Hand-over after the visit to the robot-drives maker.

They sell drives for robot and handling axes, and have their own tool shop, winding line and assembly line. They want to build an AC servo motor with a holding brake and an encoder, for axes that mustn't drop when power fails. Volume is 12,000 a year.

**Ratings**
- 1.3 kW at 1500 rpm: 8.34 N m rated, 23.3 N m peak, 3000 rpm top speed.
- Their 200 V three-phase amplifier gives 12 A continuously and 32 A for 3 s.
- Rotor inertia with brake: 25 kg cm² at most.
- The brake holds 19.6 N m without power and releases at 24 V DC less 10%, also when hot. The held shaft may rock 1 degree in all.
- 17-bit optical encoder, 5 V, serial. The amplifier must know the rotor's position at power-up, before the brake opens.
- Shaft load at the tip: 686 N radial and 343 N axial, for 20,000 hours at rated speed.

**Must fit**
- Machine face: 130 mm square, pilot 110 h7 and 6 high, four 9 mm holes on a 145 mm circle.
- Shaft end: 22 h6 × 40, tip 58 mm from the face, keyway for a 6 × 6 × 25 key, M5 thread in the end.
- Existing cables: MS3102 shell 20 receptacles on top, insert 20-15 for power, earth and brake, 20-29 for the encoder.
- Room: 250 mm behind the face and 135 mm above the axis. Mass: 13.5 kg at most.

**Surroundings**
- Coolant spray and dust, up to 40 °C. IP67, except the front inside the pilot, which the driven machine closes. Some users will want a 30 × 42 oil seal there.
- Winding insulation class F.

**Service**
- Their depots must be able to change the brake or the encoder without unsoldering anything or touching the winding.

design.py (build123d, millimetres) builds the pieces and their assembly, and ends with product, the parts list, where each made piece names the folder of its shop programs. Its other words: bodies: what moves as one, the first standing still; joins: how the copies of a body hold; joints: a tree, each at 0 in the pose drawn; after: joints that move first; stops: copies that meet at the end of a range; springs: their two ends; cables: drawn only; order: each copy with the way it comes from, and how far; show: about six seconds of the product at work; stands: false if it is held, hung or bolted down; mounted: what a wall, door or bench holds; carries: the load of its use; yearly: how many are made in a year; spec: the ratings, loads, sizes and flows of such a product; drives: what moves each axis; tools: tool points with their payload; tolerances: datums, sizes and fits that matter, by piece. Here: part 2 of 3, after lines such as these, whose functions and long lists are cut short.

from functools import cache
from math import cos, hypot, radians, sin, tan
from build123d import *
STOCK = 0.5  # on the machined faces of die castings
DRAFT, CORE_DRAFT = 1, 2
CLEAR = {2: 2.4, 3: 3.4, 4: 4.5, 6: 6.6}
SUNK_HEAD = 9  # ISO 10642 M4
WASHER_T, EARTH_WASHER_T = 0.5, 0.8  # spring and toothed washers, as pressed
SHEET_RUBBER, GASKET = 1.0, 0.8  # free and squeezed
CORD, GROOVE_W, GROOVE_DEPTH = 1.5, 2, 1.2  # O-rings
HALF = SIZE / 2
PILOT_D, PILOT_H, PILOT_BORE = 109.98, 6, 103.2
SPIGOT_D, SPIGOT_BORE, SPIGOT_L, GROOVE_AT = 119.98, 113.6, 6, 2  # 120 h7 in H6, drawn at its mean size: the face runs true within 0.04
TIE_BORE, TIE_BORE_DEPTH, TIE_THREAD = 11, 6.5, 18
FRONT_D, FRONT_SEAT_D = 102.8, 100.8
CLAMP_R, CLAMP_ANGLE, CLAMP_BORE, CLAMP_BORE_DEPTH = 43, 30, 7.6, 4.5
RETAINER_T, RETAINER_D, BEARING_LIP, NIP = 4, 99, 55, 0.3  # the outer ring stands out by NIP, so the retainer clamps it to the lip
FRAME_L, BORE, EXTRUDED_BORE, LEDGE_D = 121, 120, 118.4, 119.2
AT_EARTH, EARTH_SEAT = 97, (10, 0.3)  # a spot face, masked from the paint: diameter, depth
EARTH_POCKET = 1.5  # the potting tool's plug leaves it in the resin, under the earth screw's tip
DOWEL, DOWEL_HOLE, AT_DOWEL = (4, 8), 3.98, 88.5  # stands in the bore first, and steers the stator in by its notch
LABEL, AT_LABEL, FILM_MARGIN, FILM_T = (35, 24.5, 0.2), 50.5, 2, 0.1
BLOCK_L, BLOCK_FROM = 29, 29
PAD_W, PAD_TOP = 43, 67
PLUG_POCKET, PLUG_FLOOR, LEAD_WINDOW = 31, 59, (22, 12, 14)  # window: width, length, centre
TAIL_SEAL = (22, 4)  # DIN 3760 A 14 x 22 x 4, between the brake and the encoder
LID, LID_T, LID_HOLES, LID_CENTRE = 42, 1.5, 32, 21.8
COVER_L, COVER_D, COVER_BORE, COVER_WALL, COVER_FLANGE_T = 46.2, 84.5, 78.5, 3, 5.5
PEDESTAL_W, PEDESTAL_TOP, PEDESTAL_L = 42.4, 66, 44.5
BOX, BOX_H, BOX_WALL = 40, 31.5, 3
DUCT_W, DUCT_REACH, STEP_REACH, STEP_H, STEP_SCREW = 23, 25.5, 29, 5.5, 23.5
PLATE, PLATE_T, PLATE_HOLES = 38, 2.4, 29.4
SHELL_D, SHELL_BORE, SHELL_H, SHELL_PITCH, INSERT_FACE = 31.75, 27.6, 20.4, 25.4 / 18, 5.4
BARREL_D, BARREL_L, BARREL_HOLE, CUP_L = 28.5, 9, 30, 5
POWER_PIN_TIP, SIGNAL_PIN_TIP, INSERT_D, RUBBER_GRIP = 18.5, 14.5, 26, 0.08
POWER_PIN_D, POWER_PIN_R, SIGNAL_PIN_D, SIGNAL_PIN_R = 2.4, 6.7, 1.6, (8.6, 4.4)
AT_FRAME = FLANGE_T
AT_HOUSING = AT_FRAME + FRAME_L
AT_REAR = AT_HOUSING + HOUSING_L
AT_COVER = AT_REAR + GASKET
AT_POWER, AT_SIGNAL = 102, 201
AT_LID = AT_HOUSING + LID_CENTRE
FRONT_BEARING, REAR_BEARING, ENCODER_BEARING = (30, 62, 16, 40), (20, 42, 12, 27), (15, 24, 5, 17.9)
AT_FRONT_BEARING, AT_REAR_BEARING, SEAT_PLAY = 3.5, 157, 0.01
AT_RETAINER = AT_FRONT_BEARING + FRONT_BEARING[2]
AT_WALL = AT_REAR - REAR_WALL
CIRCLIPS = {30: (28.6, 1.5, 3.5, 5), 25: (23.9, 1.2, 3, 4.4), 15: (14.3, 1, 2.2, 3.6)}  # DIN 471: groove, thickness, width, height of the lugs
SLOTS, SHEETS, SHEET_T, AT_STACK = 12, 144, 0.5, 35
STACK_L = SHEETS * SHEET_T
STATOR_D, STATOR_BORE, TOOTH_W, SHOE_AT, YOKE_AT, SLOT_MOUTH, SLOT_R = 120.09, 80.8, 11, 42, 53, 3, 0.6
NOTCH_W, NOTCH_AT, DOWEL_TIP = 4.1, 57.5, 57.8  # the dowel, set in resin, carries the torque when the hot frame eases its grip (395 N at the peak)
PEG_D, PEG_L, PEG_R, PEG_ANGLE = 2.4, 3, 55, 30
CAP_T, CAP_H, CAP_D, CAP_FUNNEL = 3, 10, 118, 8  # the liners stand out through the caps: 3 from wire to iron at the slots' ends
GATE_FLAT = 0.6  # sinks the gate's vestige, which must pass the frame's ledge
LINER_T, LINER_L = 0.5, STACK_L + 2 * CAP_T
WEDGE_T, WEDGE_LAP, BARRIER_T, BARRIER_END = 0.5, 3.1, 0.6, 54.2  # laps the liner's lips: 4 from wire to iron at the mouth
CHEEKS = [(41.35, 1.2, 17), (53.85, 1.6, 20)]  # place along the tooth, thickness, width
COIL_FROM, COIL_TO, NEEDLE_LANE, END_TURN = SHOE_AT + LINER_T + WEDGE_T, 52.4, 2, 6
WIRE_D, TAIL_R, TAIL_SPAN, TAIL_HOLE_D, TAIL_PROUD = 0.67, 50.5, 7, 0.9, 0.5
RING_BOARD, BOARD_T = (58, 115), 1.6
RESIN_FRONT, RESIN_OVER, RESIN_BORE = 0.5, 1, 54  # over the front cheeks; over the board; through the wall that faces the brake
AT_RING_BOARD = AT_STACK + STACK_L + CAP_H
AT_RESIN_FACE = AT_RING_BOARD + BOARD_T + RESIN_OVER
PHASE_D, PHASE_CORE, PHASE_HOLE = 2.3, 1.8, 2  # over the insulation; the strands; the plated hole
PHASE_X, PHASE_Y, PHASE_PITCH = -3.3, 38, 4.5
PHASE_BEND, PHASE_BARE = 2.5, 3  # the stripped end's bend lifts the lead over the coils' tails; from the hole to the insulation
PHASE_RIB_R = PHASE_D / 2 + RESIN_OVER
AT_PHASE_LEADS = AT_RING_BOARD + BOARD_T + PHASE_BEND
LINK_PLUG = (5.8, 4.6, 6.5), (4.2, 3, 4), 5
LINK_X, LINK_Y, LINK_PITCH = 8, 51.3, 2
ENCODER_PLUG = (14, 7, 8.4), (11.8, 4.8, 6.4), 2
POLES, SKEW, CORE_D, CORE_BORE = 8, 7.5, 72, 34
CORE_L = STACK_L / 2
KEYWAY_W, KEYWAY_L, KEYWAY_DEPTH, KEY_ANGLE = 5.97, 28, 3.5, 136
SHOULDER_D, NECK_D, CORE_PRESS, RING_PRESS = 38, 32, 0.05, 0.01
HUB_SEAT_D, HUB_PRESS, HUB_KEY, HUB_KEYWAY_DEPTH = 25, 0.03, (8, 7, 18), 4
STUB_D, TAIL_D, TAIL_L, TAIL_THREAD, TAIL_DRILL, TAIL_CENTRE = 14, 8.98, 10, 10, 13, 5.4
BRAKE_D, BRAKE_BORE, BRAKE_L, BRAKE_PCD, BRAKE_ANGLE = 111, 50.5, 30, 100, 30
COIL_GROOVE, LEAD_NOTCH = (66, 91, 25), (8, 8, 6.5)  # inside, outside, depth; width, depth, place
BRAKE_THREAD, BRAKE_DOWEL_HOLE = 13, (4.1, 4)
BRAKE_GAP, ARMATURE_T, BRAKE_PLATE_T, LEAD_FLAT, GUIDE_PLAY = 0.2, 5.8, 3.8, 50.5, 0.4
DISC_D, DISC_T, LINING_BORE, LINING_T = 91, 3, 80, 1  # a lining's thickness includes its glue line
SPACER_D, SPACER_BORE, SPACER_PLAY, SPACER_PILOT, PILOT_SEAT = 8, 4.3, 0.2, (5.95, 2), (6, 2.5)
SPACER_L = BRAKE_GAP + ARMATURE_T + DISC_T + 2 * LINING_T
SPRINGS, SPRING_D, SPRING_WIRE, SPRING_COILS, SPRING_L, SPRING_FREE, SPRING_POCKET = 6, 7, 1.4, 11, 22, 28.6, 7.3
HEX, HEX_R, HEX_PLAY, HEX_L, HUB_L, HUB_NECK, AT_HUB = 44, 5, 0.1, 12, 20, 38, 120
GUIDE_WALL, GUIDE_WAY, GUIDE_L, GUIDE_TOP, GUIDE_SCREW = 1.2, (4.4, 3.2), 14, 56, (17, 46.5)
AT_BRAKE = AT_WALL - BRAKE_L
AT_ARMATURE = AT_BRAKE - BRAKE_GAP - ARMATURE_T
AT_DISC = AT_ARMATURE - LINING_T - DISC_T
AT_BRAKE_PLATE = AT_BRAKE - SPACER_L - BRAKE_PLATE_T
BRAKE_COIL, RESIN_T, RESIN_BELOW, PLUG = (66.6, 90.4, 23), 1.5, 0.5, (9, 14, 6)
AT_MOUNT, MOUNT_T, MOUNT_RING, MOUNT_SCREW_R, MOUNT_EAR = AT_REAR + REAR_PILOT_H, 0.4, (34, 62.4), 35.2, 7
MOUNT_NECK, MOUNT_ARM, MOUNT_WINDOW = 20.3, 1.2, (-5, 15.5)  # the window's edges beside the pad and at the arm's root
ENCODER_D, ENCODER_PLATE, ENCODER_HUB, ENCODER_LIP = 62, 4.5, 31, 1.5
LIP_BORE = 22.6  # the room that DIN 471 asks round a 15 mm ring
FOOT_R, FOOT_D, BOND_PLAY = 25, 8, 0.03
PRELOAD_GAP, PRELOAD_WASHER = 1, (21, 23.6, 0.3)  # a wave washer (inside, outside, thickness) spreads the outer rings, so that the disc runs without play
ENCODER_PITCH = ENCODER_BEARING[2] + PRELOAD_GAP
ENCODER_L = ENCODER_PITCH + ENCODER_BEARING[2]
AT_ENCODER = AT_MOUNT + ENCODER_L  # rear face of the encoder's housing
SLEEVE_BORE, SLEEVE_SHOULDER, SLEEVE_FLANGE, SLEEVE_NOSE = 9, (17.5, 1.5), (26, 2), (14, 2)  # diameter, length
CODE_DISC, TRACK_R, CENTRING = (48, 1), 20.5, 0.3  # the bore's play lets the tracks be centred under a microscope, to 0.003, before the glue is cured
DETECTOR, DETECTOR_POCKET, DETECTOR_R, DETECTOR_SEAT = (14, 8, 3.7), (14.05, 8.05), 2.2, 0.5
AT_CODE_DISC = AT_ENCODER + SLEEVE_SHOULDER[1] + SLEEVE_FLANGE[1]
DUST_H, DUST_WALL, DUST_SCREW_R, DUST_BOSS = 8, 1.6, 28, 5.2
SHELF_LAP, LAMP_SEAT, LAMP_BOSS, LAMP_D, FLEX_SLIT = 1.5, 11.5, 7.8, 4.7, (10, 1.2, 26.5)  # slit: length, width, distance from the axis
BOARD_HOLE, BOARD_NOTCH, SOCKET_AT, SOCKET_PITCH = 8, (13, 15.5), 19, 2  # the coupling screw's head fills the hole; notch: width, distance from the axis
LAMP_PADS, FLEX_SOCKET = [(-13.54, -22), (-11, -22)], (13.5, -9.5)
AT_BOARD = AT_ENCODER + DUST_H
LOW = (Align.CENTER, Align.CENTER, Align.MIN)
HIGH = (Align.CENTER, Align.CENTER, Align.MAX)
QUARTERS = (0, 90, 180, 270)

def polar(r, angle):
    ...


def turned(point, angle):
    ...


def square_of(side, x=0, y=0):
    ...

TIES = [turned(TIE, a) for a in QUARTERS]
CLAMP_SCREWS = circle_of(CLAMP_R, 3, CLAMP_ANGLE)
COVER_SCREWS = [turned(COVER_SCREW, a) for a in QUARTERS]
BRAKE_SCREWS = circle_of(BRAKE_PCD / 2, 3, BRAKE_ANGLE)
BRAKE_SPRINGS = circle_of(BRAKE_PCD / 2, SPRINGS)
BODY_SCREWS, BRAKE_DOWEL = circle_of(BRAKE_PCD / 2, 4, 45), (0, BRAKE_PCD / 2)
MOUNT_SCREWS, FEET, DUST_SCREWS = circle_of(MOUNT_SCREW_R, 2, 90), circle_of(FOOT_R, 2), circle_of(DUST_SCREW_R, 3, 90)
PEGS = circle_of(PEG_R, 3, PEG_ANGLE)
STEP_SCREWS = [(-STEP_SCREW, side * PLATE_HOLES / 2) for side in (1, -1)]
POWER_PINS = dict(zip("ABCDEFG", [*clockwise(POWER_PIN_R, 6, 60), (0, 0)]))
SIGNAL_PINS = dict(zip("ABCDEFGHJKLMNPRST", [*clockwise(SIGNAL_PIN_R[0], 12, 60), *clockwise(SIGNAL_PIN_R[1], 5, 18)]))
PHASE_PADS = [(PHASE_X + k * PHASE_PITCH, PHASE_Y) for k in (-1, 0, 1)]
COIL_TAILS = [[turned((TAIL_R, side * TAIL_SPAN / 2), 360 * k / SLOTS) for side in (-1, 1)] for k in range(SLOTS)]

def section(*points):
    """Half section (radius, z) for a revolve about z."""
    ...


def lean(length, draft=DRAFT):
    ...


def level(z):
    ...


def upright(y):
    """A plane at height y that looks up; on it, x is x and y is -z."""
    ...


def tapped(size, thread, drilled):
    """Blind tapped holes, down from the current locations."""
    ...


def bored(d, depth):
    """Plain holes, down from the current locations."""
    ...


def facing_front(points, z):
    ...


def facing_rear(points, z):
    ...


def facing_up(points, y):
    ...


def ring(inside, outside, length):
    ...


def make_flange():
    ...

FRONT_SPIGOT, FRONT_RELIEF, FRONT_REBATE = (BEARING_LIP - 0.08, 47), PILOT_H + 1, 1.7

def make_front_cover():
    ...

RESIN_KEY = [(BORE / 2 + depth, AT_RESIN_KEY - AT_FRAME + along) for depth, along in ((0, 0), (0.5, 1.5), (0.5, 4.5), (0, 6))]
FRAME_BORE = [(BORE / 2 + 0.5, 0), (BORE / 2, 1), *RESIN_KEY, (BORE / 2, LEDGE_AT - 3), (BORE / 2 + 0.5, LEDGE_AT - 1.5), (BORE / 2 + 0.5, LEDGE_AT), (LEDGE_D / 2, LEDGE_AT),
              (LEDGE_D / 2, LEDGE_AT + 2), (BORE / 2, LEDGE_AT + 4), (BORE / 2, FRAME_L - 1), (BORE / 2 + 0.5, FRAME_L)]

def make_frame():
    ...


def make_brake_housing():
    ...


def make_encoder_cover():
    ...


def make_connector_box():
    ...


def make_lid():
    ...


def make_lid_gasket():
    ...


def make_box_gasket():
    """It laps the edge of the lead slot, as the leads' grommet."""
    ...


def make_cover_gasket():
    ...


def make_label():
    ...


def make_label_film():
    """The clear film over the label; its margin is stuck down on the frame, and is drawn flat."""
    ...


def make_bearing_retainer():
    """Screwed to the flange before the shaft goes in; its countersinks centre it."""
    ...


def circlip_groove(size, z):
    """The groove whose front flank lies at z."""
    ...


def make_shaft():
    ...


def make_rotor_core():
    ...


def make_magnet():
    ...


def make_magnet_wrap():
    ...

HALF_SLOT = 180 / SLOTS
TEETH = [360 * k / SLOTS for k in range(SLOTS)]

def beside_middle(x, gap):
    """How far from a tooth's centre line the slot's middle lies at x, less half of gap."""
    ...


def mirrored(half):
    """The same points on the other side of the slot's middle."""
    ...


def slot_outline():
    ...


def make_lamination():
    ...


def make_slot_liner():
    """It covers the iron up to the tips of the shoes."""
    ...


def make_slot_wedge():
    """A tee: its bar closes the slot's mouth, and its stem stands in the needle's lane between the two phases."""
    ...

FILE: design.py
@cache
def cheeks():
    """The walls that keep the end turns on each tooth."""
    with BuildPart() as part:
        for place, thickness, width in CHEEKS:
            with BuildSketch(level(CAP_T)):
                with PolarLocations(place, SLOTS):
                    RectangleRounded(thickness, width, 0.4)
            extrude(amount=CAP_H - CAP_T, taper=DRAFT)
    return part.part


def make_end_insulator():
    with BuildPart() as part:
        with BuildSketch():
            Circle(CAP_D / 2)
            Circle(STATOR_BORE / 2 + 0.2, mode=Mode.SUBTRACT)
            with Locations((CAP_D / 2, 0)):
                Rectangle(2 * GATE_FLAT, CAP_D, mode=Mode.SUBTRACT)
            with PolarLocations(0, SLOTS):
                add(slot_outline(), mode=Mode.SUBTRACT)
        extrude(amount=CAP_T)
        # The funnel that finds the frame's dowel
        with BuildSketch(upright(NOTCH_AT)):
            Polygon((-NOTCH_W / 2, 0), (-CAP_FUNNEL / 2, -CAP_T), (CAP_FUNNEL / 2, -CAP_T), (NOTCH_W / 2, 0), align=None)
        extrude(amount=CAP_D / 2 - NOTCH_AT, mode=Mode.SUBTRACT)
        add(cheeks())
        with Locations(*PEGS):
            Cone(PEG_D / 2 - 0.1, PEG_D / 2, PEG_L, align=HIGH)
    return part.part


@cache
def make_stator_coil():
    """88 turns of 0.67 mm wire round the tooth that lies along x; z = 0 is the middle of the stack."""
    # Beside the lane of the 1.7 mm needle, perfect layers would hold 102 turns; the turns are drawn as their envelope
    with BuildPart() as part:
        with BuildSketch():
            Polygon(*[(x, side * beside_middle(x, NEEDLE_LANE)) for x, side in ((COIL_FROM, -1), (COIL_TO, -1), (COIL_TO, 1), (COIL_FROM, 1))], align=None)
        extrude(amount=LINER_L / 2 + END_TURN, both=True)
        fillet(part.edges().filter_by(Plane.XY).filter_by(Axis.Y, reverse=True), END_TURN)
        Box(2 * BORE, TOOTH_W + 2 * LINER_T, LINER_L, mode=Mode.SUBTRACT)
        with Locations(*facing_rear(COIL_TAILS[0], LINER_L / 2 + 2)):
            Cylinder(WIRE_D / 2, CAP_H - CAP_T - 2 + BOARD_T + TAIL_PROUD, align=LOW)
    return part.part


@cache
def make_phase_lead():
    """The stretch that lies over the board, with its stripped end bent into the hole; the rest is one of the cables. z = 0 is the board's rear face."""
    tip = -BOARD_T - TAIL_PROUD
    with BuildPart() as part:
        with BuildLine(Plane.YZ):
            FilletPolyline((0, tip), (0, PHASE_BEND), (PHASE_BARE, PHASE_BEND), radius=PHASE_BEND)
        with BuildSketch(level(tip)):
            Circle(PHASE_CORE / 2)
        sweep()
        with Locations(*facing_up([(0, PHASE_BEND)], PHASE_BARE)):
            Cylinder(PHASE_D / 2, RING_BOARD[1] / 2 - PHASE_Y - PHASE_BARE, align=LOW)
    return part.part


def phase_rib():
    """Resin over the phase leads and their joints, from the holes to the frame's bore. z = 0 is the potting's rear face."""
    height = PHASE_BEND + PHASE_RIB_R - RESIN_OVER
    with BuildPart() as part:
        with BuildSketch():
            with Locations((PHASE_X, PHASE_Y - PHASE_RIB_R)):
                RectangleRounded(2 * (PHASE_PITCH + PHASE_RIB_R), BORE / 2, PHASE_RIB_R, align=(Align.CENTER, Align.MIN))
        extrude(amount=height, taper=CORE_DRAFT)
        Cylinder(BORE / 2, height, align=LOW, mode=Mode.INTERSECT)
    return part.part


def make_potting():
    """One shot under vacuum, in the frame and round a stepped mandrel; the tool plugs the openings in the frame's top. z = 0 is the front of the stack."""
    # It soaks the coils too, and fills the hairline rooms round them and round the gates' vestiges, which are left empty here
    bore, front, rear = STATOR_BORE / 2, -CAP_H - RESIN_FRONT, AT_RESIN_FACE - AT_STACK
    wall = STACK_L + CAP_H - 1.5
    key, ledge = ([(r, z + AT_FRAME - AT_STACK) for r, z in points] for points in (RESIN_KEY, FRAME_BORE[-5:-2]))
    lane = [(COIL_FROM, beside_middle(COIL_FROM, NEEDLE_LANE)), (COIL_TO, beside_middle(COIL_TO, NEEDLE_LANE)), (COIL_TO, beside_middle(COIL_TO, BARRIER_T)), (COIL_FROM, beside_middle(COIL_FROM, BARRIER_T))]
    with BuildSketch() as ways:  # where the resin runs from end to end: the needle's lanes, the slots' mouths and the dowel's notch
        for a in TEETH:
            for strip in (lane, mirrored(lane)):
                Polygon(*[turned(p, a) for p in strip], align=None)
        with PolarLocations(bore, SLOTS, HALF_SLOT):
            Rectangle(5, SLOT_MOUTH)
        with Locations((0, NOTCH_AT)):
            RectangleRounded(NOTCH_W, 10, 0.3, align=(Align.CENTER, Align.MIN))
    with BuildPart() as part:
        revolve(section((bore, front), (BORE / 2, front), *key, (BORE / 2, STACK_L), *ledge, (BORE / 2, rear), (RESIN_BORE / 2, rear), (RESIN_BORE / 2, wall), (bore, wall)), Axis.Z)
        for d, z, length in ((CAP_D, -CAP_T, LINER_L), (STATOR_D, 0, STACK_L)):
            with BuildSketch(level(z)):
                Circle(d / 2)
                add(ways.sketch, mode=Mode.SUBTRACT)
            extrude(amount=length, mode=Mode.SUBTRACT)
        with Locations(Rot(0, 180, 0), Pos(0, 0, STACK_L)):
            add(cheeks(), mode=Mode.SUBTRACT)
        with Locations(*[Rot(0, 0, a) * Pos(0, 0, STACK_L / 2) for a in TEETH]):
            add(make_stator_coil(), mode=Mode.SUBTRACT)
        with Locations((0, 0, STACK_L + CAP_H)):
            add(ring(*RING_BOARD, BOARD_T), mode=Mode.SUBTRACT)
        with Locations((0, 0, rear)):
            add(phase_rib())
        with Locations(*facing_rear(PHASE_PADS, rear - RESIN_OVER)):
            add(make_phase_lead(), mode=Mode.SUBTRACT)
        with Locations(*facing_up([(x, AT_PHASE_LEADS - AT_STACK) for x, _ in PHASE_PADS], BORE / 2)):
            bored(PHASE_D, BORE / 2 - PHASE_Y - PHASE_BARE)  # a split silicone plug in the frame's slot holds the leads while the resin cures
        with Locations(*facing_up([(0, AT_DOWEL - AT_STACK)], HALF)):
            bored(DOWEL[0], HALF - DOWEL_TIP)
        with Locations(*facing_up([(0, AT_EARTH - AT_STACK)], BORE / 2)):
            bored(4, EARTH_POCKET)
    return part.part


def make_connection_board():
    with BuildPart() as part:
        add(ring(*RING_BOARD, BOARD_T))
        with Locations(*[p for pair in COIL_TAILS for p in pair]):
            Hole(TAIL_HOLE_D / 2)
        with Locations(*PHASE_PADS):
            Hole(PHASE_HOLE / 2)
    return part.part


# ---------------------------------------------------------------- brake

SPRING_DEPTH = SPRING_L - BRAKE_GAP
BRAKE_BAND, BRAKE_RELIEF = 12, 0.3  # only the band at the back fits the housing


def make_brake_body():
    outside, bore = BRAKE_D / 2, BRAKE_BORE / 2
    with BuildPart() as part:
        revolve(section((bore, 0), (outside - BRAKE_RELIEF, 0), (outside - BRAKE_RELIEF, BRAKE_L - BRAKE_BAND), (outside, BRAKE_L - BRAKE_BAND), (outside, BRAKE_L - 1), (outside - 1, BRAKE_L), (bore + 1, BRAKE_L), (bore, BRAKE_L - 1)), Axis.Z)
        add(ring(*COIL_GROOVE), mode=Mode.SUBTRACT)
        with Locations((LEAD_NOTCH[2], BRAKE_PCD / 2, 0)):
            Box(LEAD_NOTCH[0], 14, LEAD_NOTCH[1], align=LOW, mode=Mode.SUBTRACT)
        with Locations(*facing_front(BRAKE_SPRINGS, 0)):
            bored(SPRING_POCKET, SPRING_DEPTH)
        with Locations(*facing_front(BRAKE_SCREWS, 0)):
            bored(*PILOT_SEAT)
        with Locations(*facing_front(BRAKE_SCREWS, 0), *facing_rear(BODY_SCREWS, BRAKE_L)):
            tapped(4, BRAKE_THREAD, BRAKE_THREAD + 2.5)
        with Locations((*BRAKE_DOWEL, BRAKE_L)):
            bored(*BRAKE_DOWEL_HOLE)
    return part.part


def brake_plate_outline(notched):
    """Round, with a flat for the leads; the armature is notched for the spacers."""
    with BuildSketch() as sketch:
        Circle(BRAKE_D / 2)
        with Locations((0, LEAD_FLAT - GUIDE_PLAY * notched)):
            Rectangle(BRAKE_D, BRAKE_D, align=(Align.CENTER, Align.MIN), mode=Mode.SUBTRACT)
        if notched:
            with PolarLocations(BRAKE_PCD / 2 + 5, 3, BRAKE_ANGLE):
                SlotCenterToCenter(10, SPACER_D + SPACER_PLAY, mode=Mode.SUBTRACT)
        fillet([v for v in sketch.vertices() if hypot(v.X, v.Y) > BRAKE_D / 2 - 0.01 and abs(v.Y) > 1], 3)
        Circle(BRAKE_BORE / 2, mode=Mode.SUBTRACT)
    return sketch.sketch


def make_armature():
    with BuildPart() as part:
        extrude(brake_plate_outline(True), ARMATURE_T)
    return part.part


def make_brake_plate():
    with BuildPart() as part:
        extrude(brake_plate_outline(False), BRAKE_PLATE_T)
        with Locations(*facing_front(BRAKE_SCREWS, 0)):
            CounterSinkHole(CLEAR[4] / 2, SUNK_HEAD / 2, counter_sink_angle=90)
        with Locations(GUIDE_SCREW):
            Hole(3 / 2)
    return part.part


def make_lead_guide():
    """A trough that keeps the brake's leads off the disc, and holds their header under the frame's slot. z = 0 is the front of the brake plate."""
    (way, depth), (width, _, _) = GUIDE_WAY, LINK_PLUG[0]
    up, floor, ledge = (Align.CENTER, Align.MIN), LEAD_FLAT + GUIDE_WALL, LINK_Y - GUIDE_WALL
    with BuildPart() as part:
        with BuildSketch():
            with Locations((LINK_X, LEAD_FLAT)):
                Rectangle(way + 2 * GUIDE_WALL, GUIDE_WALL + depth, align=up)
        extrude(amount=GUIDE_L, taper=DRAFT / 2)
        with BuildSketch():
            with Locations((LINK_X, ledge - 1)):
                Rectangle(width + 2 * GUIDE_WALL, GUIDE_TOP - ledge + 1, align=up)
            SlotCenterPoint(((LINK_X + 1 + GUIDE_SCREW[0]) / 2, GUIDE_SCREW[1] + 0.75), GUIDE_SCREW, 7.5)
            with Locations(GUIDE_SCREW):
                Circle(CLEAR[3] / 2, mode=Mode.SUBTRACT)
        extrude(amount=-GUIDE_WALL)
        with BuildSketch(level(GUIDE_L)):
            with Locations((LINK_X, floor - 0.1)):
                Rectangle(way + 0.2, 2 * depth, align=up)
        extrude(amount=-GUIDE_L - GUIDE_WALL, taper=DRAFT / 2, mode=Mode.SUBTRACT)
        with BuildSketch(level(-GUIDE_WALL)):
            with Locations((LINK_X, ledge)):
                Rectangle(width + 2 * GUIDE_WALL, GUIDE_TOP - ledge, align=up)
            with Locations((LINK_X, LINK_Y)):
                Rectangle(width, 2 * depth, align=up, mode=Mode.SUBTRACT)
        extrude(amount=-3)
    return part.part


def hexagon(play=0, z=0):
    with BuildSketch(level(z)) as sketch:
        RegularPolygon((HEX + play) / 2, 6, major_radius=False)
        fillet(sketch.vertices(), HEX_R)
    return sketch.sketch


def make_brake_disc():
    with BuildPart() as part:
        Cylinder(DISC_D / 2, DISC_T, align=LOW)
        extrude(hexagon(HEX_PLAY), DISC_T, mode=Mode.SUBTRACT)
    return part.part


def hub_keyway():
    with BuildSketch() as sketch:
        RectangleRounded(HUB_SEAT_D / 2 - HUB_KEYWAY_DEPTH + HUB_KEY[1] + 0.3, HUB_KEY[0] + 0.02, 0.25, align=(Align.MIN, Align.CENTER))
    return sketch.sketch


HEX_LEAD = [(HEX / 2 - 1, HUB_L), (HEX / 2 + 4, HUB_L - 3)]  # finds the disc as the housing goes on


def make_brake_hub():
    r = HUB_SEAT_D / 2
    with BuildPart() as part:
        Cylinder(HUB_NECK / 2, HUB_L, align=LOW)
        extrude(hexagon(z=HUB_L - HEX_L), HEX_L)
        revolve(section((0, 0), (r + 0.7, 0), (r, 0.7), (r, HUB_L), (0, HUB_L)), Axis.Z, mode=Mode.SUBTRACT)
        revolve(section(*HEX_LEAD, (HEX_LEAD[1][0], HUB_L)), Axis.Z, mode=Mode.SUBTRACT)
        extrude(hub_keyway(), HUB_L, mode=Mode.SUBTRACT)
    return part.part


def make_brake_spacer():
    bore, r, pilot, end = SPACER_BORE / 2, SPACER_D / 2, SPACER_PILOT[0] / 2, SPACER_L + SPACER_PILOT[1]
    with BuildPart() as part:
        revolve(section((bore, 0), (r, 0), (r, SPACER_L), (pilot, SPACER_L), (pilot, end - 0.3), (pilot - 0.3, end), (bore, end)), Axis.Z)
    return part.part


def make_brake_spring():
    return ring(SPRING_D - 2 * SPRING_WIRE, SPRING_D, SPRING_L)


def make_lining():
    return ring(LINING_BORE, DISC_D, LINING_T)


def make_brake_coil():
    """29 layers of 50 turns, and 0.3 of insulating tape toward the groove's floor; drawn as their envelope."""
    return ring(*BRAKE_COIL)


def make_brake_resin():
    return ring(*COIL_GROOVE[:2], RESIN_T)


# ---------------------------------------------------------------- encoder


def make_encoder_mount():
    """A flat cross coupling: two thin arms lead from its frame to the motor, and two at right angles to the encoder. It gives sideways and along the axis, and is stiff only against turning."""
    side, root = MOUNT_WINDOW
    with BuildPart() as part:
        with BuildSketch() as sketch:
            Circle(MOUNT_RING[1] / 2)
            with Locations(*[Rot(0, 0, a) * Pos(MOUNT_NECK, side) for a in QUARTERS]):
                RectangleRounded(MOUNT_RING[1], root - side, 1, align=Align.MIN, mode=Mode.SUBTRACT)
            with PolarLocations(FOOT_R, len(QUARTERS)):
                Circle(MOUNT_EAR / 2)
                Rectangle(MOUNT_ARM, root + 1, align=(Align.CENTER, Align.MIN))
            with PolarLocations((FOOT_R + MOUNT_SCREW_R) / 2, 2, 90):
                SlotCenterToCenter(MOUNT_SCREW_R - FOOT_R, MOUNT_EAR)
            arm_ends = [turned((FOOT_R, y), a) for a in QUARTERS for y in (MOUNT_EAR / 2, root)]
            fillet([v for v in sketch.vertices() if min(hypot(v.X - x, v.Y - y) for x, y in arm_ends) < 0.6 * MOUNT_ARM], 0.5)
            Circle(MOUNT_RING[0] / 2, mode=Mode.SUBTRACT)
            with Locations(*MOUNT_SCREWS, *FEET):
                Circle(CLEAR[3] / 2, mode=Mode.SUBTRACT)
        extrude(amount=MOUNT_T)
    return part.part


HUB_REACH, FOOT_REACH = ENCODER_L + ENCODER_LIP, ENCODER_L - MOUNT_T

@cache
def encoder_housing_casting():
    """z = 0 is the face that carries the detector; hub and feet point along z, toward the motor."""
    rim, hub, seat, lip = ENCODER_D / 2, ENCODER_HUB / 2, ENCODER_BEARING[1] / 2 - STOCK, LIP_BORE / 2 - STOCK - 0.2
    with BuildPart() as part:
        revolve(section((seat, -STOCK), (rim, -STOCK), (rim - 0.2, ENCODER_PLATE), (hub + 1.3, ENCODER_PLATE), (hub + 0.3, ENCODER_PLATE + 1), (hub, HUB_REACH), (lip - 0.2, HUB_REACH),
                        (lip, ENCODER_L - STOCK), (seat - 0.55, ENCODER_L - STOCK)), Axis.Z)
        with Locations(*facing_rear(FEET, ENCODER_PLATE)):
            Cone(FOOT_D / 2, FOOT_D / 2 - 0.3, FOOT_REACH - ENCODER_PLATE, align=LOW)
    return part.part


def make_encoder_housing():
    seat, lip = (ENCODER_BEARING[1] + BOND_PLAY) / 2, LIP_BORE / 2
    with BuildPart() as part:
        add(encoder_housing_casting())
        revolve(section((seat + 0.3, 0), (BORE, 0), (BORE, HUB_REACH), (lip, HUB_REACH), (lip, ENCODER_L), (seat, ENCODER_L), (seat, 0.3)), Axis.Z, mode=Mode.INTERSECT)
        with Locations(*FEET):
            Hole(3 / 2)
        with Locations(*DUST_SCREWS):
            Hole(2 / 2)
        with BuildSketch():
            with Locations((0, -TRACK_R)):
                RectangleRounded(*DETECTOR_POCKET, DETECTOR_R)
        extrude(amount=DETECTOR_SEAT, mode=Mode.SUBTRACT)
    return part.part


SLEEVE_SEAT = AT_ENCODER - AT_REAR
SLEEVE_L = SLEEVE_SEAT + SLEEVE_SHOULDER[1] + SLEEVE_FLANGE[1] + SLEEVE_NOSE[1]
SLEEVE_GROOVE_AT = SLEEVE_SEAT - ENCODER_L - CIRCLIPS[15][1] - 0.1


def sleeve_profile():
    seat, shoulder, flange, nose = (ENCODER_BEARING[0] + RING_PRESS) / 2, SLEEVE_SHOULDER[0] / 2, SLEEVE_FLANGE[0] / 2, SLEEVE_NOSE[0] / 2
    a, b = SLEEVE_SEAT + SLEEVE_SHOULDER[1], SLEEVE_L - SLEEVE_NOSE[1]
    return [(seat - 0.4, 0), (seat, 0.4), (seat, SLEEVE_SEAT), (shoulder, SLEEVE_SEAT), (shoulder, a), (flange, a), (flange, b), (nose, b), (nose, SLEEVE_L - 0.3), (nose - 0.3, SLEEVE_L)]


def make_encoder_shaft():
    bore, hole = SLEEVE_BORE / 2, CLEAR[4] / 2
    with BuildPart() as part:
        revolve(section((bore + 0.5, 0), *sleeve_profile(), (hole, SLEEVE_L), (hole, TAIL_L + 1), (bore, TAIL_L + 1), (bore, 0.5)), Axis.Z)
        revolve(circlip_groove(15, SLEEVE_GROOVE_AT), Axis.Z, mode=Mode.SUBTRACT)
    return part.part


def make_dust_ring():
    """Closes the gap between housing and board; its shelf closes the board's notch, and holds the lamp over the code tracks."""
    rim = ENCODER_D / 2
    with BuildPart() as part:
        revolve(section((rim - DUST_WALL, 0), (rim, 0), (rim - lean(DUST_H), DUST_H), (rim - DUST_WALL - lean(DUST_H), DUST_H)), Axis.Z)
        with BuildSketch(level(DUST_H)):
            with PolarLocations(DUST_SCREW_R, len(DUST_SCREWS), 90):
                Circle(DUST_BOSS / 2)
                Rectangle(rim - DUST_SCREW_R - DUST_WALL / 2, DUST_BOSS, align=(Align.MIN, Align.CENTER))
        extrude(amount=-DUST_H, taper=DRAFT)
        with Locations(*DUST_SCREWS):
            Cone(CLEAR[2] / 2 + lean(DUST_H), CLEAR[2] / 2, DUST_H, align=LOW, mode=Mode.SUBTRACT)
        with BuildSketch(level(DUST_H)):
            with Locations((0, SHELF_LAP - BOARD_NOTCH[1])):
                RectangleRounded(BOARD_NOTCH[0] + 2 * SHELF_LAP, rim, 2, align=(Align.CENTER, Align.MAX))
            Circle(rim - DUST_WALL / 2, mode=Mode.INTERSECT)
            with Locations((0, -FLEX_SLIT[2])):
                SlotOverall(*FLEX_SLIT[:2], mode=Mode.SUBTRACT)
        extrude(amount=-DUST_WALL)
        with Locations((0, -TRACK_R, DUST_H)):
            Cone(LAMP_BOSS / 2, LAMP_BOSS / 2 - 0.1, LAMP_SEAT - DUST_H, align=LOW)
        with Locations((0, -TRACK_R, DUST_H - DUST_WALL)):
            Cone(LAMP_D / 2 + 0.1, LAMP_D / 2 + 0.03, LAMP_SEAT - DUST_H + DUST_WALL, align=LOW, mode=Mode.SUBTRACT)
    return part.part


def encoder_board_outline():
    with BuildSketch() as sketch:
        Circle(ENCODER_D / 2)
        with Locations((0, -BOARD_NOTCH[1])):
            RectangleRounded(BOARD_NOTCH[0], ENCODER_D, 1.5, align=(Align.CENTER, Align.MAX), mode=Mode.SUBTRACT)
        Circle(BOARD_HOLE / 2, mode=Mode.SUBTRACT)
    return sketch.sketch


def make_encoder_board():
    with BuildPart() as part:
        extrude(encoder_board_outline(), BOARD_T)
        with Locations(*DUST_SCREWS):
            Hole(2.2 / 2)
        with Locations(*LAMP_PADS):
            Hole(0.9 / 2)
    return part.part


# ---------------------------------------------------------------- bought parts


def make_code_disc():
    return ring(SLEEVE_NOSE[0] + CENTRING, *CODE_DISC)


def make_detector():
    with BuildPart() as part:
        with BuildSketch():
            RectangleRounded(*DETECTOR[:2], DETECTOR_R)
        extrude(amount=1.6)
        Box(DETECTOR[0] - 6, DETECTOR[1] - 1, DETECTOR[2], align=LOW)
    return part.part


def make_lamp():
    """TO-18 can with a lens; z = 0 is the face of its rim."""
    with BuildPart() as part:
        Cylinder(LAMP_D / 2, 5.8, align=LOW)
        fillet(part.edges().sort_by(Axis.Z)[-1], 1.5)
        Cylinder(2.7, 0.3, align=HIGH)
        Box(3, 0.5, 4, align=HIGH)
    return part.part


def header(size, nose, _):
    """A shrouded header that opens along z, with its key slot."""
    with BuildPart() as part:
        Box(*size, align=LOW)
        with Locations((0, 0, size[2])):
            Box(nose[0] + 0.1, nose[1] + 0.1, nose[2], align=HIGH, mode=Mode.SUBTRACT)
        with Locations((0, -size[1] / 2, size[2])):
            Box(nose[0] / 3 + 0.2, size[1], nose[2], align=HIGH, mode=Mode.SUBTRACT)
    return part.part


def plug(size, nose, grip):
    """The plug in that header, in the header's coordinates."""
    with BuildPart() as part:
        with Locations((0, 0, size[2] - nose[2])):
            Box(nose[0], nose[1], nose[2] + grip, align=LOW)
            Box(nose[0] / 3, size[1] / 2, nose[2] + grip, align=(Align.CENTER, Align.MAX, Align.MIN))
    return part.part


def make_tail_seal():
    """Its lip is drawn 0.15 into the shaft, and its rim 0.05 into the housing."""
    rim, width, shaft = TAIL_SEAL[0] / 2 + 0.05, TAIL_SEAL[1], STUB_D / 2
    with BuildPart() as part:
        revolve(section((rim, 0), (rim, width), (shaft + 1, width), (shaft - 0.15, 1.4), (shaft + 0.7, 0.5), (shaft + 1.6, 0.5), (shaft + 1.8, width - 1.2), (rim - 1.2, width - 1.2), (rim - 1.2, 0)), Axis.Z)
    return part.part


def make_brake_plug():
    with BuildPart() as part:
        Box(PLUG[1], PLUG[0], PLUG[2] - 1, align=LOW)
        Box(6, 3, PLUG[2], align=LOW)
    return part.part


LUG_T, LUG_L, LUG_H, LUG_ANGLE = 0.8, 7.5, 7, 215


def make_earth_lug():
    with BuildPart() as part:
        with BuildSketch():
            Circle(4)
            Rectangle(LUG_L, 3.6, align=(Align.MIN, Align.CENTER))
            Circle(4.3 / 2, mode=Mode.SUBTRACT)
        extrude(amount=LUG_T)
        with Locations((LUG_L, 0)):
            Cylinder(2, LUG_H, align=LOW)
    return part.part


def make_receptacle():
    """MS3102 box receptacle, shell 20; z = 0 is the underside of its flange."""
    crest, root, neck = SHELL_D / 2, SHELL_D / 2 - 0.6, PLATE_T + 2.5
    thread = [p for k in range(9) for p in ((root, neck + k * SHELL_PITCH), (crest, neck + (k + 0.4) * SHELL_PITCH), (crest, neck + (k + 0.6) * SHELL_PITCH))]
    collar = [(crest + 0.8, PLATE_T), (crest, PLATE_T + 0.8), (crest, neck - 0.6)]
    with BuildPart() as part:
        revolve(section((INSERT_D / 2, -BARREL_L), (BARREL_D / 2, -BARREL_L), (BARREL_D / 2, 0), (crest + 0.8, 0), *collar, *thread, (root, neck + 9 * SHELL_PITCH), (root, SHELL_H - 0.5), (root - 0.5, SHELL_H),
                        (SHELL_BORE / 2, SHELL_H), (SHELL_BORE / 2, INSERT_FACE), (INSERT_D / 2, INSERT_FACE)), Axis.Z)
        with BuildSketch():
            RectangleRounded(PLATE, PLATE, 3)
            Circle(INSERT_D / 2, mode=Mode.SUBTRACT)
        extrude(amount=PLATE_T)
        with Locations((0, SHELL_BORE / 2, INSERT_FACE)):
            Box(2.2, 2.6, SHELL_H - INSERT_FACE - 1.5, align=LOW)
        with Locations(*square_of(PLATE_HOLES)):
            Hole(3.2 / 2)
    return part.part


def pin_insert(pins, pin_d):
    with BuildPart() as part:
        with Locations((0, 0, -BARREL_L)):
            Cylinder((INSERT_D + RUBBER_GRIP) / 2, BARREL_L + INSERT_FACE, align=LOW)
        with Locations(*pins):
            Hole((pin_d - RUBBER_GRIP) / 2)
    return part.part


def contact_pin(d, tip):
    with BuildPart() as part:
        with Locations((0, 0, -BARREL_L)):
            Cylinder(d / 2, tip + BARREL_L, align=LOW)
            fillet(part.edges().sort_by(Axis.Z)[-1], d / 2 - 0.05)
            Cylinder(d / 2 + 0.4, CUP_L, align=HIGH)
    return part.part


def make_receptacle_gasket():
    with BuildPart() as part:
        with BuildSketch():
            RectangleRounded(PLATE, PLATE, 3)
            Circle(BARREL_HOLE / 2, mode=Mode.SUBTRACT)
            with Locations(*square_of(PLATE_HOLES)):
                Circle(CLEAR[3] / 2, mode=Mode.SUBTRACT)
        extrude(amount=SHEET_RUBBER)
    return part.part


def bearing_rings(bore, outside, width, split_d):
    edge = 0.3 if width < 10 else 1
    with BuildPart() as inner:
        add(ring(bore, split_d, width))
        chamfer(inner.edges().filter_by(GeomType.CIRCLE).group_by(SortBy.RADIUS)[0], edge)
        with Locations((0, 0, width / 3)):
            add(ring(split_d - 1, split_d + 2 * edge, width / 3))
    with BuildPart() as outer:
        add(ring(split_d + 0.1, outside, width))
        chamfer(outer.edges().filter_by(GeomType.CIRCLE).group_by(SortBy.RADIUS)[-1], edge)
        with Locations((0, 0, width / 3 - 0.02)):
            Cylinder(split_d / 2 + edge + 0.05, width / 3 + 0.04, align=LOW, mode=Mode.SUBTRACT)
    return inner.part, outer.part


def circlip(size):
    groove, thickness, width, lug = CIRCLIPS[size]
    with BuildPart() as part:
        with BuildSketch():
            Circle(groove / 2 + lug)
            Rectangle(size, size / 8 + 2 * lug, align=(Align.MAX, Align.CENTER), mode=Mode.INTERSECT)
            Circle(groove / 2 + width)
            Circle(groove / 2, mode=Mode.SUBTRACT)
            Rectangle(size, size / 8, align=(Align.MAX, Align.CENTER), mode=Mode.SUBTRACT)
        extrude(amount=thickness)
    return part.part


def parallel_key(width, height, length):
    with BuildPart() as part:
        with BuildSketch(Plane.YZ):
            SlotOverall(length, width, rotation=90)
        extrude(amount=height)
        chamfer(part.faces().sort_by(Axis.X)[-1].edges(), 0.3)
    return part.part


def make_dowel():
    with BuildPart() as part:
        Cylinder(DOWEL[0] / 2, DOWEL[1], align=LOW)
        chamfer(part.edges().filter_by(GeomType.CIRCLE), 0.4)
    return part.part


def make_spring_washer():
    return ring(3.2, 6, WASHER_T)


def toothed_washer(d, thickness):
    """DIN 6798 A, as pressed: its teeth cut through paint and oxide."""
    with BuildPart() as part:
        with BuildSketch():
            Circle(d)
            with PolarLocations(d, 3 * d):
                Rectangle(d / 2.5, 0.3, mode=Mode.SUBTRACT)
            Circle({3: 3.2, 4: 4.3}[d] / 2, mode=Mode.SUBTRACT)
        extrude(amount=thickness)
    return part.part


def o_ring(bore):
    """As it lies stretched in its groove."""
    with BuildPart() as part:
        Torus((bore + CORD) / 2, CORD / 2)
    return part.part


WAVE_GAP, WAVE_WASHER = AT_WALL - AT_REAR_BEARING - REAR_BEARING[2], (34.5, 41, 0.5)


def wave_washer(bore, diameter, thickness, gap):
    """Three waves, drawn 0.15 into the faces on both sides of the gap."""
    inside, outside, steps = bore / 2, diameter / 2, 24
    with BuildPart() as part:
        for half in (0, steps // 2):
            for k in range(half, half + steps // 2 + 1):
                lift = (gap + 0.3 - thickness) / 2 * cos(radians(3 * 360 * k / steps))
                with BuildSketch(Plane.XZ.rotated((0, 0, 360 * k / steps))):
                    with Locations(((inside + outside) / 2, lift)):
                        Rectangle(outside - inside, thickness)
            loft(ruled=True)
    return part.part


def shank(d, length, top=0):
    return [(0, -length), (d / 2 - 0.12 * d, -length), (d / 2, 0.12 * d - length), (d / 2, top)]


def cap_screw(d, length):
    head, key = {4: (7, 3), 6: (10, 5)}[d]
    with BuildPart() as part:
        revolve(section(*shank(d, length), (head / 2, 0), (head / 2, 0.9 * d), (0.45 * head, d), (0, d)), Axis.Z)
        with BuildSketch(level(d)):
            RegularPolygon(key / 2, 6, major_radius=False)
        extrude(amount=-0.55 * d, mode=Mode.SUBTRACT)
    return part.part


def pan_screw(d, length):
    head, height = {2: (4, 1.6), 3: (5.6, 2.4), 4: (8, 3.1)}[d]
    with BuildPart() as part:
        revolve(section(*shank(d, length), (head / 2, 0), (head / 2, height), (0, height)), Axis.Z)
        fillet(part.edges().sort_by(Axis.Z)[-1], 0.55 * height)
        with BuildSketch(level(height)):
            Rectangle(0.55 * head, 0.12 * head)
            Rectangle(0.12 * head, 0.55 * head)
        extrude(amount=-0.6 * height, mode=Mode.SUBTRACT)
    return part.part


def countersunk_screw(length):
    with BuildPart() as part:
        revolve(section(*shank(4, length, -2.48), (4.48, 0), (0, 0)), Axis.Z)
        with BuildSketch():
            RegularPolygon(2.5 / 2, 6, major_radius=False)
        extrude(amount=-1.76, mode=Mode.SUBTRACT)
    return part.part


# ---------------------------------------------------------------- assembly


def behind(station, angle=0, x=0, y=0):
    """On the motor's axis (or x, y off it), z to the rear."""
    return Location(Plane((-station, 0, HALF), x_dir=(0, -1, 0), z_dir=(-1, 0, 0))) * Pos(x, y) * Rot(0, 0, angle)


def forward(station, x=0, y=0):
    """The same place, z to the front."""
    return behind(station, 0, x, y) * Rot(0, 180, 0)


def rising(station, x, y):
    """The same place, z upward and y to the front."""
    return behind(station, 0, x, y) * Rot(-90, 0, 0)


def on_top(station, height, x=0, y=0):
    return Pos(x - station, y, HALF + height)


SINK = (SHEET_RUBBER - GASKET) / 2
BOX_BASE = HALF + GASKET
POWER_BASE, SIGNAL_BASE, LID_BASE = BOX_BASE + BOX_H + GASKET, PEDESTAL_TOP + GASKET, PAD_TOP + GASKET
AT_PLUG, PLUG_X = AT_LID + 6.5, 4
AT_LINK_PLUG = AT_BRAKE_PLATE - GUIDE_WALL - LINK_PLUG[0][1] / 2
EARTH_BASE = HALF - EARTH_SEAT[1]
LUG_BASE = EARTH_BASE + EARTH_WASHER_T

if __name__ == "__main__":
    lamination, liner, wedge, insulator, coil = make_lamination(), make_slot_liner(), make_slot_wedge(), make_end_insulator(), make_stator_coil()
    core, magnet, wrap = make_rotor_core(), make_magnet(), make_magnet_wrap()
    spacer, spring, lining = make_brake_spacer(), make_brake_spring(), make_lining()
    front_inner, front_outer = bearing_rings(*FRONT_BEARING)
    rear_inner, rear_outer = bearing_rings(*REAR_BEARING)
    small_inner, small_outer = bearing_rings(*ENCODER_BEARING)
    frame_ring, seal = o_ring(BORE - 2 * GROOVE_DEPTH), make_receptacle_gasket()
    power_pin, signal_pin = contact_pin(POWER_PIN_D, POWER_PIN_TIP), contact_pin(SIGNAL_PIN_D, SIGNAL_PIN_TIP)
    shell, washer, toothed, dowel = make_receptacle(), make_spring_washer(), toothed_washer(3, WASHER_T), make_dowel()
    m6x20, m6x45, m4x16, m4x14, m4x10 = cap_screw(6, 20), cap_screw(6, 45), cap_screw(4, 16), cap_screw(4, 14), cap_screw(4, 10)
    sunk25, sunk16, sunk12 = countersunk_screw(25), countersunk_screw(16), countersunk_screw(12)
    m3x40, m3x10, m3x8, m3x6, m2x14 = pan_screw(3, 40), pan_screw(3, 10), pan_screw(3, 8), pan_screw(3, 6), pan_screw(2, 14)
    rows = [(AT_STACK + k * CORE_L, KEY_ANGLE + k * SKEW) for k in range(2)]
    power_seats, signal_seats = ([on_top(at, base + PLATE_T, *p) for p in square_of(PLATE_HOLES)] for at, base in ((AT_POWER, POWER_BASE), (AT_SIGNAL, SIGNAL_BASE)))
    box_seats, lid_seats = [on_top(AT_POWER, BOX_BASE + STEP_H, *p) for p in STEP_SCREWS], [on_top(AT_LID, LID_BASE + LID_T, *p) for p in square_of(LID_HOLES)]
    on_washer = Pos(0, 0, WASHER_T)
    link_place, encoder_place = rising(AT_LINK_PLUG, LINK_X, LINK_Y), behind(AT_BOARD + BOARD_T, 0, 0, SOCKET_AT)
    assembly = Compound(children=[
        behind(AT_FRAME) * make_frame(),  # Frame-1
        behind(0) * make_flange(),  # Flange-1
        behind(-PILOT_H) * make_front_cover(),  # Front cover-1
        behind(AT_RETAINER) * make_bearing_retainer(),  # Bearing retainer-1
        behind(AT_HOUSING) * make_brake_housing(),  # Brake housing-1
        behind(AT_COVER) * make_encoder_cover(),  # Encoder cover-1
        behind(AT_REAR - SINK) * make_cover_gasket(),  # Cover gasket-1
        on_top(AT_POWER, BOX_BASE) * make_connector_box(),  # Connector box-1
        on_top(AT_POWER, HALF - SINK) * make_box_gasket(),  # Box gasket-1
        on_top(AT_LID, LID_BASE) * make_lid(),  # Lid-1
        on_top(AT_LID, PAD_TOP - SINK) * make_lid_gasket(),  # Lid gasket-1
        on_top(AT_LABEL, HALF) * make_label(),  # Rating label-1
        on_top(AT_LABEL, HALF + LABEL[2]) * make_label_film(),  # Label film-1
        *[behind(AT_STACK + k * SHEET_T) * lamination for k in range(SHEETS)],  # Lamination
        *[behind(AT_STACK - CAP_T, a) * liner for a in TEETH],  # Slot liner
        *[behind(AT_STACK - CAP_T, a) * wedge for a in TEETH],  # Slot wedge
        *[place * insulator for place in (forward(AT_STACK), behind(AT_STACK + STACK_L))],  # End insulator
        *[behind(AT_STACK + STACK_L / 2, a) * coil for a in TEETH],  # Stator coil
        behind(AT_STACK) * make_potting(),  # Potting-1
        behind(AT_RING_BOARD) * make_connection_board(),  # Connection board-1
        *[behind(AT_RING_BOARD + BOARD_T, 0, *p) * make_phase_lead() for p in PHASE_PADS],  # Phase lead
        behind(0, KEY_ANGLE) * make_shaft(),  # Shaft-1
        *[behind(at, a) * core for at, a in rows],  # Rotor core
        *[behind(at, a + 360 * k / POLES) * magnet for at, a in rows for k in range(POLES)],  # Magnet
        *[behind(at, a) * wrap for at, a in rows],  # Magnet wrap
        behind(AT_FRONT_BEARING) * front_inner,  # Front bearing inner ring-1
        behind(AT_FRONT_BEARING) * front_outer,  # Front bearing outer ring-1
        behind(AT_FRONT_BEARING - CIRCLIPS[30][1], KEY_ANGLE) * circlip(30),  # Front circlip-1
        behind(AT_REAR_BEARING) * rear_inner,  # Rear bearing inner ring-1
        behind(AT_REAR_BEARING) * rear_outer,  # Rear bearing outer ring-1
        behind(AT_WALL - WAVE_GAP / 2) * wave_washer(*WAVE_WASHER, WAVE_GAP),  # Wave washer-1
        behind(AT_WALL) * make_tail_seal(),  # Tail seal-1
        behind(AT_HUB, KEY_ANGLE) * make_brake_hub(),  # Brake hub-1
        behind(AT_HUB + HUB_L / 2, KEY_ANGLE) * Pos(HUB_SEAT_D / 2 - HUB_KEYWAY_DEPTH, 0) * parallel_key(*HUB_KEY),  # Hub key-1
        behind(AT_HUB + HUB_L, KEY_ANGLE) * circlip(25),  # Hub circlip-1
        behind(AT_DISC, KEY_ANGLE) * make_brake_disc(),  # Brake disc-1
        *[behind(at) * lining for at in (AT_DISC - LINING_T, AT_DISC + DISC_T)],  # Brake lining
        behind(AT_BRAKE) * make_brake_body(),  # Brake body-1
        behind(AT_BRAKE + COIL_GROOVE[2] - BRAKE_COIL[2]) * make_brake_coil(),  # Brake coil-1
        behind(AT_BRAKE + RESIN_BELOW) * make_brake_resin(),  # Brake resin-1
        behind(AT_ARMATURE) * make_armature(),  # Armature-1
        behind(AT_BRAKE_PLATE) * make_brake_plate(),  # Brake plate-1
        *[behind(AT_BRAKE - SPACER_L, 0, *p) * spacer for p in BRAKE_SCREWS],  # Brake spacer
        *[behind(AT_BRAKE - BRAKE_GAP, 0, *p) * spring for p in BRAKE_SPRINGS],  # Brake spring
        forward(AT_REAR, *BRAKE_DOWEL) * dowel,  # Brake dowel-1
        on_top(AT_PLUG, PLUG_FLOOR, 0, -PLUG_X) * Rot(0, 0, 90) * make_brake_plug(),  # Brake plug-1
        behind(AT_BRAKE_PLATE) * make_lead_guide(),  # Lead guide-1
        link_place * header(*LINK_PLUG),  # Link header-1
        link_place * plug(*LINK_PLUG),  # Link plug-1
        behind(AT_MOUNT) * make_encoder_mount(),  # Encoder mount-1
        forward(AT_ENCODER) * make_encoder_housing(),  # Encoder housing-1
        behind(AT_REAR) * make_encoder_shaft(),  # Encoder shaft-1
        *[behind(AT_MOUNT + k * ENCODER_PITCH) * small_inner for k in range(2)],  # Encoder bearing inner ring
        *[behind(AT_MOUNT + k * ENCODER_PITCH) * small_outer for k in range(2)],  # Encoder bearing outer ring
        behind(AT_MOUNT + ENCODER_L / 2) * wave_washer(*PRELOAD_WASHER, PRELOAD_GAP),  # Encoder wave washer-1
        behind(AT_MOUNT - CIRCLIPS[15][1]) * circlip(15),  # Encoder circlip-1
        behind(AT_CODE_DISC) * make_code_disc(),  # Code disc-1
        behind(AT_ENCODER - DETECTOR_SEAT, 0, 0, -TRACK_R) * make_detector(),  # Detector-1
        behind(AT_ENCODER) * make_dust_ring(),  # Dust ring-1
        forward(AT_ENCODER + LAMP_SEAT, 0, -TRACK_R) * make_lamp(),  # Lamp-1
        behind(AT_BOARD) * make_encoder_board(),  # Encoder board-1
        encoder_place * header(*ENCODER_PLUG),  # Encoder socket-1
        encoder_place * plug(*ENCODER_PLUG),  # Encoder plug-1
        on_top(AT_POWER, POWER_BASE) * shell,  # Power receptacle-1
        on_top(AT_POWER, POWER_BASE) * pin_insert(POWER_PINS.values(), POWER_PIN_D),  # Power insert-1
        *[on_top(AT_POWER, POWER_BASE, *p) * power_pin for p in POWER_PINS.values()],  # Power pin
        on_top(AT_SIGNAL, SIGNAL_BASE) * shell,  # Signal receptacle-1
        on_top(AT_SIGNAL, SIGNAL_BASE) * pin_insert(SIGNAL_PINS.values(), SIGNAL_PIN_D),  # Signal insert-1
        *[on_top(AT_SIGNAL, SIGNAL_BASE, *p) * signal_pin for p in SIGNAL_PINS.values()],  # Signal pin
        *[on_top(at, base - GASKET - SINK) * seal for at, base in ((AT_POWER, POWER_BASE), (AT_SIGNAL, SIGNAL_BASE))],  # Receptacle gasket
        on_top(AT_EARTH, LUG_BASE) * Rot(0, 0, LUG_ANGLE) * make_earth_lug(),  # Earth lug-1
        on_top(AT_EARTH, EARTH_BASE) * toothed_washer(4, EARTH_WASHER_T),  # Earth washer-1
        on_top(AT_EARTH, LUG_BASE + LUG_T) * pan_screw(4, 6),  # Earth screw-1
        on_top(AT_DOWEL, DOWEL_TIP) * dowel,  # Stator dowel-1
        *[behind(at) * frame_ring for at in (AT_FRAME + GROOVE_AT + GROOVE_W / 2, AT_HOUSING - GROOVE_AT - GROOVE_W / 2)],  # Frame O-ring
        behind(FRONT_REBATE - PILOT_H - CORD / 2) * o_ring(FRONT_SEAT_D),  # Front O-ring-1
        *[forward(TIE_BORE_DEPTH, *p) * m6x20 for p in TIES],  # Flange screw
        *[behind(AT_HOUSING + BLOCK_L, 0, *p) * m6x45 for p in TIES],  # Housing screw
        *[forward(CLAMP_BORE_DEPTH - PILOT_H, *p) * m4x10 for p in CLAMP_SCREWS],  # Front screw
        *[behind(AT_RETAINER + RETAINER_T, 0, *p) * sunk12 for p in CLAMP_SCREWS],  # Retainer screw
        *[behind(AT_COVER + COVER_FLANGE_T, 0, *p) * m4x14 for p in COVER_SCREWS],  # Cover screw
        behind(AT_REAR + SLEEVE_L) * m4x16,  # Coupling screw-1
        *[forward(AT_BRAKE_PLATE, *p) * sunk25 for p in BRAKE_SCREWS],  # Brake plate screw
        *[behind(AT_REAR, 0, *p) * sunk16 for p in BODY_SCREWS],  # Brake body screw
        forward(AT_BRAKE_PLATE - GUIDE_WALL, *GUIDE_SCREW) * pan_screw(3, 5),  # Guide screw-1
        *[seat * washer for seat in lid_seats + signal_seats],  # Spring washer
        *[seat * toothed for seat in box_seats + power_seats],  # Toothed washer
        *[seat * on_washer * m3x40 for seat in power_seats],  # Power screw
        *[seat * on_washer * m3x10 for seat in box_seats],  # Box screw
        *[seat * on_washer * m3x8 for seat in signal_seats],  # Signal screw
        *[seat * on_washer * m3x8 for seat in lid_seats],  # Lid screw
        *[behind(AT_MOUNT + MOUNT_T, 0, *p) * m3x6 for p in MOUNT_SCREWS],  # Mount screw
        *[forward(AT_MOUNT, *p) * m3x6 for p in FEET],  # Foot screw
        *[behind(AT_BOARD + BOARD_T, 0, *p) * m2x14 for p in DUST_SCREWS],  # Board screw
    ])


def copies(name, count):
    return [f"{name}-{k + 1}" for k in range(count)]


def made(name, material, finish, **more):
    return {name: {"folder": name.lower().replace(" ", "_"), "material": material, "finish": finish, **more}}


def bought(name, what, material=None, finish=None, grams=None, **more):
    given = {"material": material, "finish": finish, "grams": grams}
    return {name: {"bought": what, **{key: value for key, value in given.items() if value}, **more}}


def spot(station, x=0, y=0):
    """A point x toward the near side and y above the axis."""
    return [round(-station, 2), round(-x, 2), round(HALF + y, 2)]


def lead(d, colour, *points):
    return {"d": d, "finish": f"{colour} plastic", "through": [["stator", point, way] for point, way in points]}


def put(names, way=None, travel=None, **more):
    return {"put": [names] if isinstance(names, str) else names, **({"from": way, "travel": travel} if way else {}), **more}


def held(d, z, fit):
    """The round face of diameter d at z, between the limits of that fit."""
    return {"at": [0, 0, z], "d": d, "size": [round(round(d) + limit - d, 3) for limit in fit]}


FRONT, REAR, UP, DOWN = [1, 0, 0], [-1, 0, 0], [0, 0, 1], [0, 0, -1]
BLACK, CASTING = "black paint", "aluminium A380"
POWER_UNIT, SIGNAL_UNIT = "receptacle MS3102A20-15P, 7 pins, 23 A", "receptacle MS3102A20-29P, 17 pins"
COILS, MAGNETS, SHEET_NAMES = copies("Stator coil", SLOTS), copies("Magnet", 2 * POLES), copies("Lamination", SHEETS)
POWER_CUP, SIGNAL_CUP = POWER_BASE - BARREL_L - CUP_L, SIGNAL_BASE - BARREL_L - CUP_L

def radial(angle):
    x, y = polar(1, angle)
    return [0, round(-x, 4), round(y, 4)]


def power_cup(pin):
    x, y = POWER_PINS[pin]
    return spot(AT_POWER - x, -y, POWER_CUP), UP


def signal_cup(pin):
    x, y = SIGNAL_PINS[pin]
    return spot(AT_SIGNAL - x, -y, SIGNAL_CUP), UP


LUG_END = polar(LUG_L, LUG_ANGLE)
LINK_TOP, AT_PLUG_TOP = (base + size[2] + grip for base, (size, _, grip) in ((LINK_Y, LINK_PLUG), (AT_BOARD + BOARD_T, ENCODER_PLUG)))
LINK_WAYS, GUIDE_Y = [LINK_X + side * LINK_PITCH / 2 for side in (-1, 1)], LEAD_FLAT + GUIDE_WALL + 1
AT_PLUG_FACE, AT_COIL_LEADS = AT_PLUG - PLUG[0] / 2, AT_BRAKE + 4.5
AT_LOOP, LOOP_X, LOOP_Y = AT_PLUG_TOP + 6, 10, -2
WASHERS, TOOTHED, LINERS, WEDGES = copies("Spring washer", 8), copies("Toothed washer", 6), copies("Slot liner", SLOTS), copies("Slot wedge", SLOTS)
THREAD_LOCKED = [("Coupling screw", 1, "Shaft"), ("Retainer screw", 3, "Flange"), ("Front screw", 3, "Flange"), ("Brake plate screw", 3, "Brake body"), ("Brake body screw", 4, "Brake body"),
                 ("Guide screw", 1, "Brake plate"), ("Power screw", 4, "Frame"), ("Mount screw", 2, "Brake housing"), ("Cover screw", 4, "Brake housing"),
                 ("Foot screw", 2, "Encoder housing"), ("Board screw", 3, "Encoder housing")]
PHASE_LEADS = copies("Phase lead", len(PHASE_PADS))
PLUGS = [("Link plug-1", "Link header-1"), ("Encoder plug-1", "Encoder socket-1")]
SPIGOT_LANDS = (GROOVE_AT / 2, (GROOVE_AT + GROOVE_W + SPIGOT_L) / 2)  # either side of the O-ring


def service_loop(x):
    """Slack enough to draw the encoder cover off and reach the plug."""
    r = LOOP_X - x
    return [(spot(AT_PLUG_TOP, x, SOCKET_AT), REAR), (spot(AT_LOOP, x, SOCKET_AT - 7), DOWN), (spot(AT_LOOP, x, LOOP_Y), DOWN),
            (spot(AT_LOOP, LOOP_X, LOOP_Y - r), [0, -1, 0]), (spot(AT_LOOP, LOOP_X + r, LOOP_Y), UP)]


product = {
    "name": "AC servo motor 1.3 kW with holding brake",
    "yearly": 12000,
    "pieces": {
        **made("Frame", "aluminium 6063-T6", BLACK),
        **made("Flange", CASTING, BLACK),  # mounting face and pilot are masked and stay bright
        **made("Front cover", CASTING, "aluminium"),
        **made("Bearing retainer", "structural steel S355", "zinc steel"),
        **made("Brake housing", CASTING, BLACK),
        **made("Encoder cover", CASTING, BLACK),
        **made("Connector box", CASTING, BLACK),
        **made("Lid", "steel DC01", BLACK),
        **made("Cover gasket", "rubber NBR", "black rubber"),
        **made("Box gasket", "rubber NBR", "black rubber"),
        **made("Lid gasket", "rubber NBR", "black rubber"),
        **made("Rating label", "PET", "white plastic"),
        **made("Label film", "PET", "clear"),
        **made("Lamination", "electrical steel M400-50A", "steel"),
        **made("Slot liner", "PPSU", "#e8dfc0 plastic"),
        **made("Slot wedge", "PPS-GF40", "brown plastic"),
        **made("End insulator", "PPS-GF40", "black plastic"),
        **made("Connection board", "FR4", "green plastic"),
        **made("Shaft", "steel C45", "steel"),
        **made("Rotor core", "sintered steel", "steel"),
        **made("Brake hub", "sintered steel", "blackened steel"),
        **made("Brake disc", "steel C45", "steel"),
        **made("Brake body", "mild steel S235", "zinc steel"),
        **made("Armature", "mild steel S235", "zinc steel"),
        **made("Brake plate", "mild steel S235", "zinc steel"),
        **made("Brake spacer", "free-cutting steel 11SMnPb30", "steel"),
        **made("Brake spring", "spring steel", "steel"),
        **made("Lead guide", "PBT-GF30 V0", "black plastic"),
        **made("Encoder mount", "stainless spring steel 301", "stainless steel"),
        **made("Encoder housing", CASTING, "aluminium"),
        **made("Encoder shaft", "stainless steel 303", "stainless steel"),
        **made("Dust ring", "PBT-GF30 V0", "black plastic"),
        **made("Encoder board", "FR4", "green plastic"),
        **bought("Stator coil", "enamelled copper winding wire 0.67 mm, class F, 88 turns, 2.7 A", "copper", "copper", 55),
        **bought("Potting", "epoxy potting resin, class F", "epoxy", "dark grey plastic", 250),
        **bought("Phase lead", "stranded motor lead wire 2 mm2 (AWG 14), ETFE, 600 V, 200 C, 110 long, ends tinned", "copper", "tin", 0.5),  # the mass of the stretch over the board
        **bought("Magnet", "sintered neodymium arc magnet N42SH, 26.6 x 36 x 3.5", "NdFeB", "nickel", 20),
        **bought("Magnet wrap", "glass-fibre banding tape with resin, 0.3 mm", "glass fibre", "#d8cf9a plastic", 5),
        **bought("Hub key", "parallel key DIN 6885 A 8x7x18", "steel C45", "steel", 7),
        **bought("Front bearing inner ring", "ball bearing 6206-2RS, 30 x 62 x 16", "bearing steel 100Cr6", "steel", 65),
        **bought("Front bearing outer ring", "ball bearing 6206-2RS, 30 x 62 x 16", "bearing steel 100Cr6", "steel", 135),
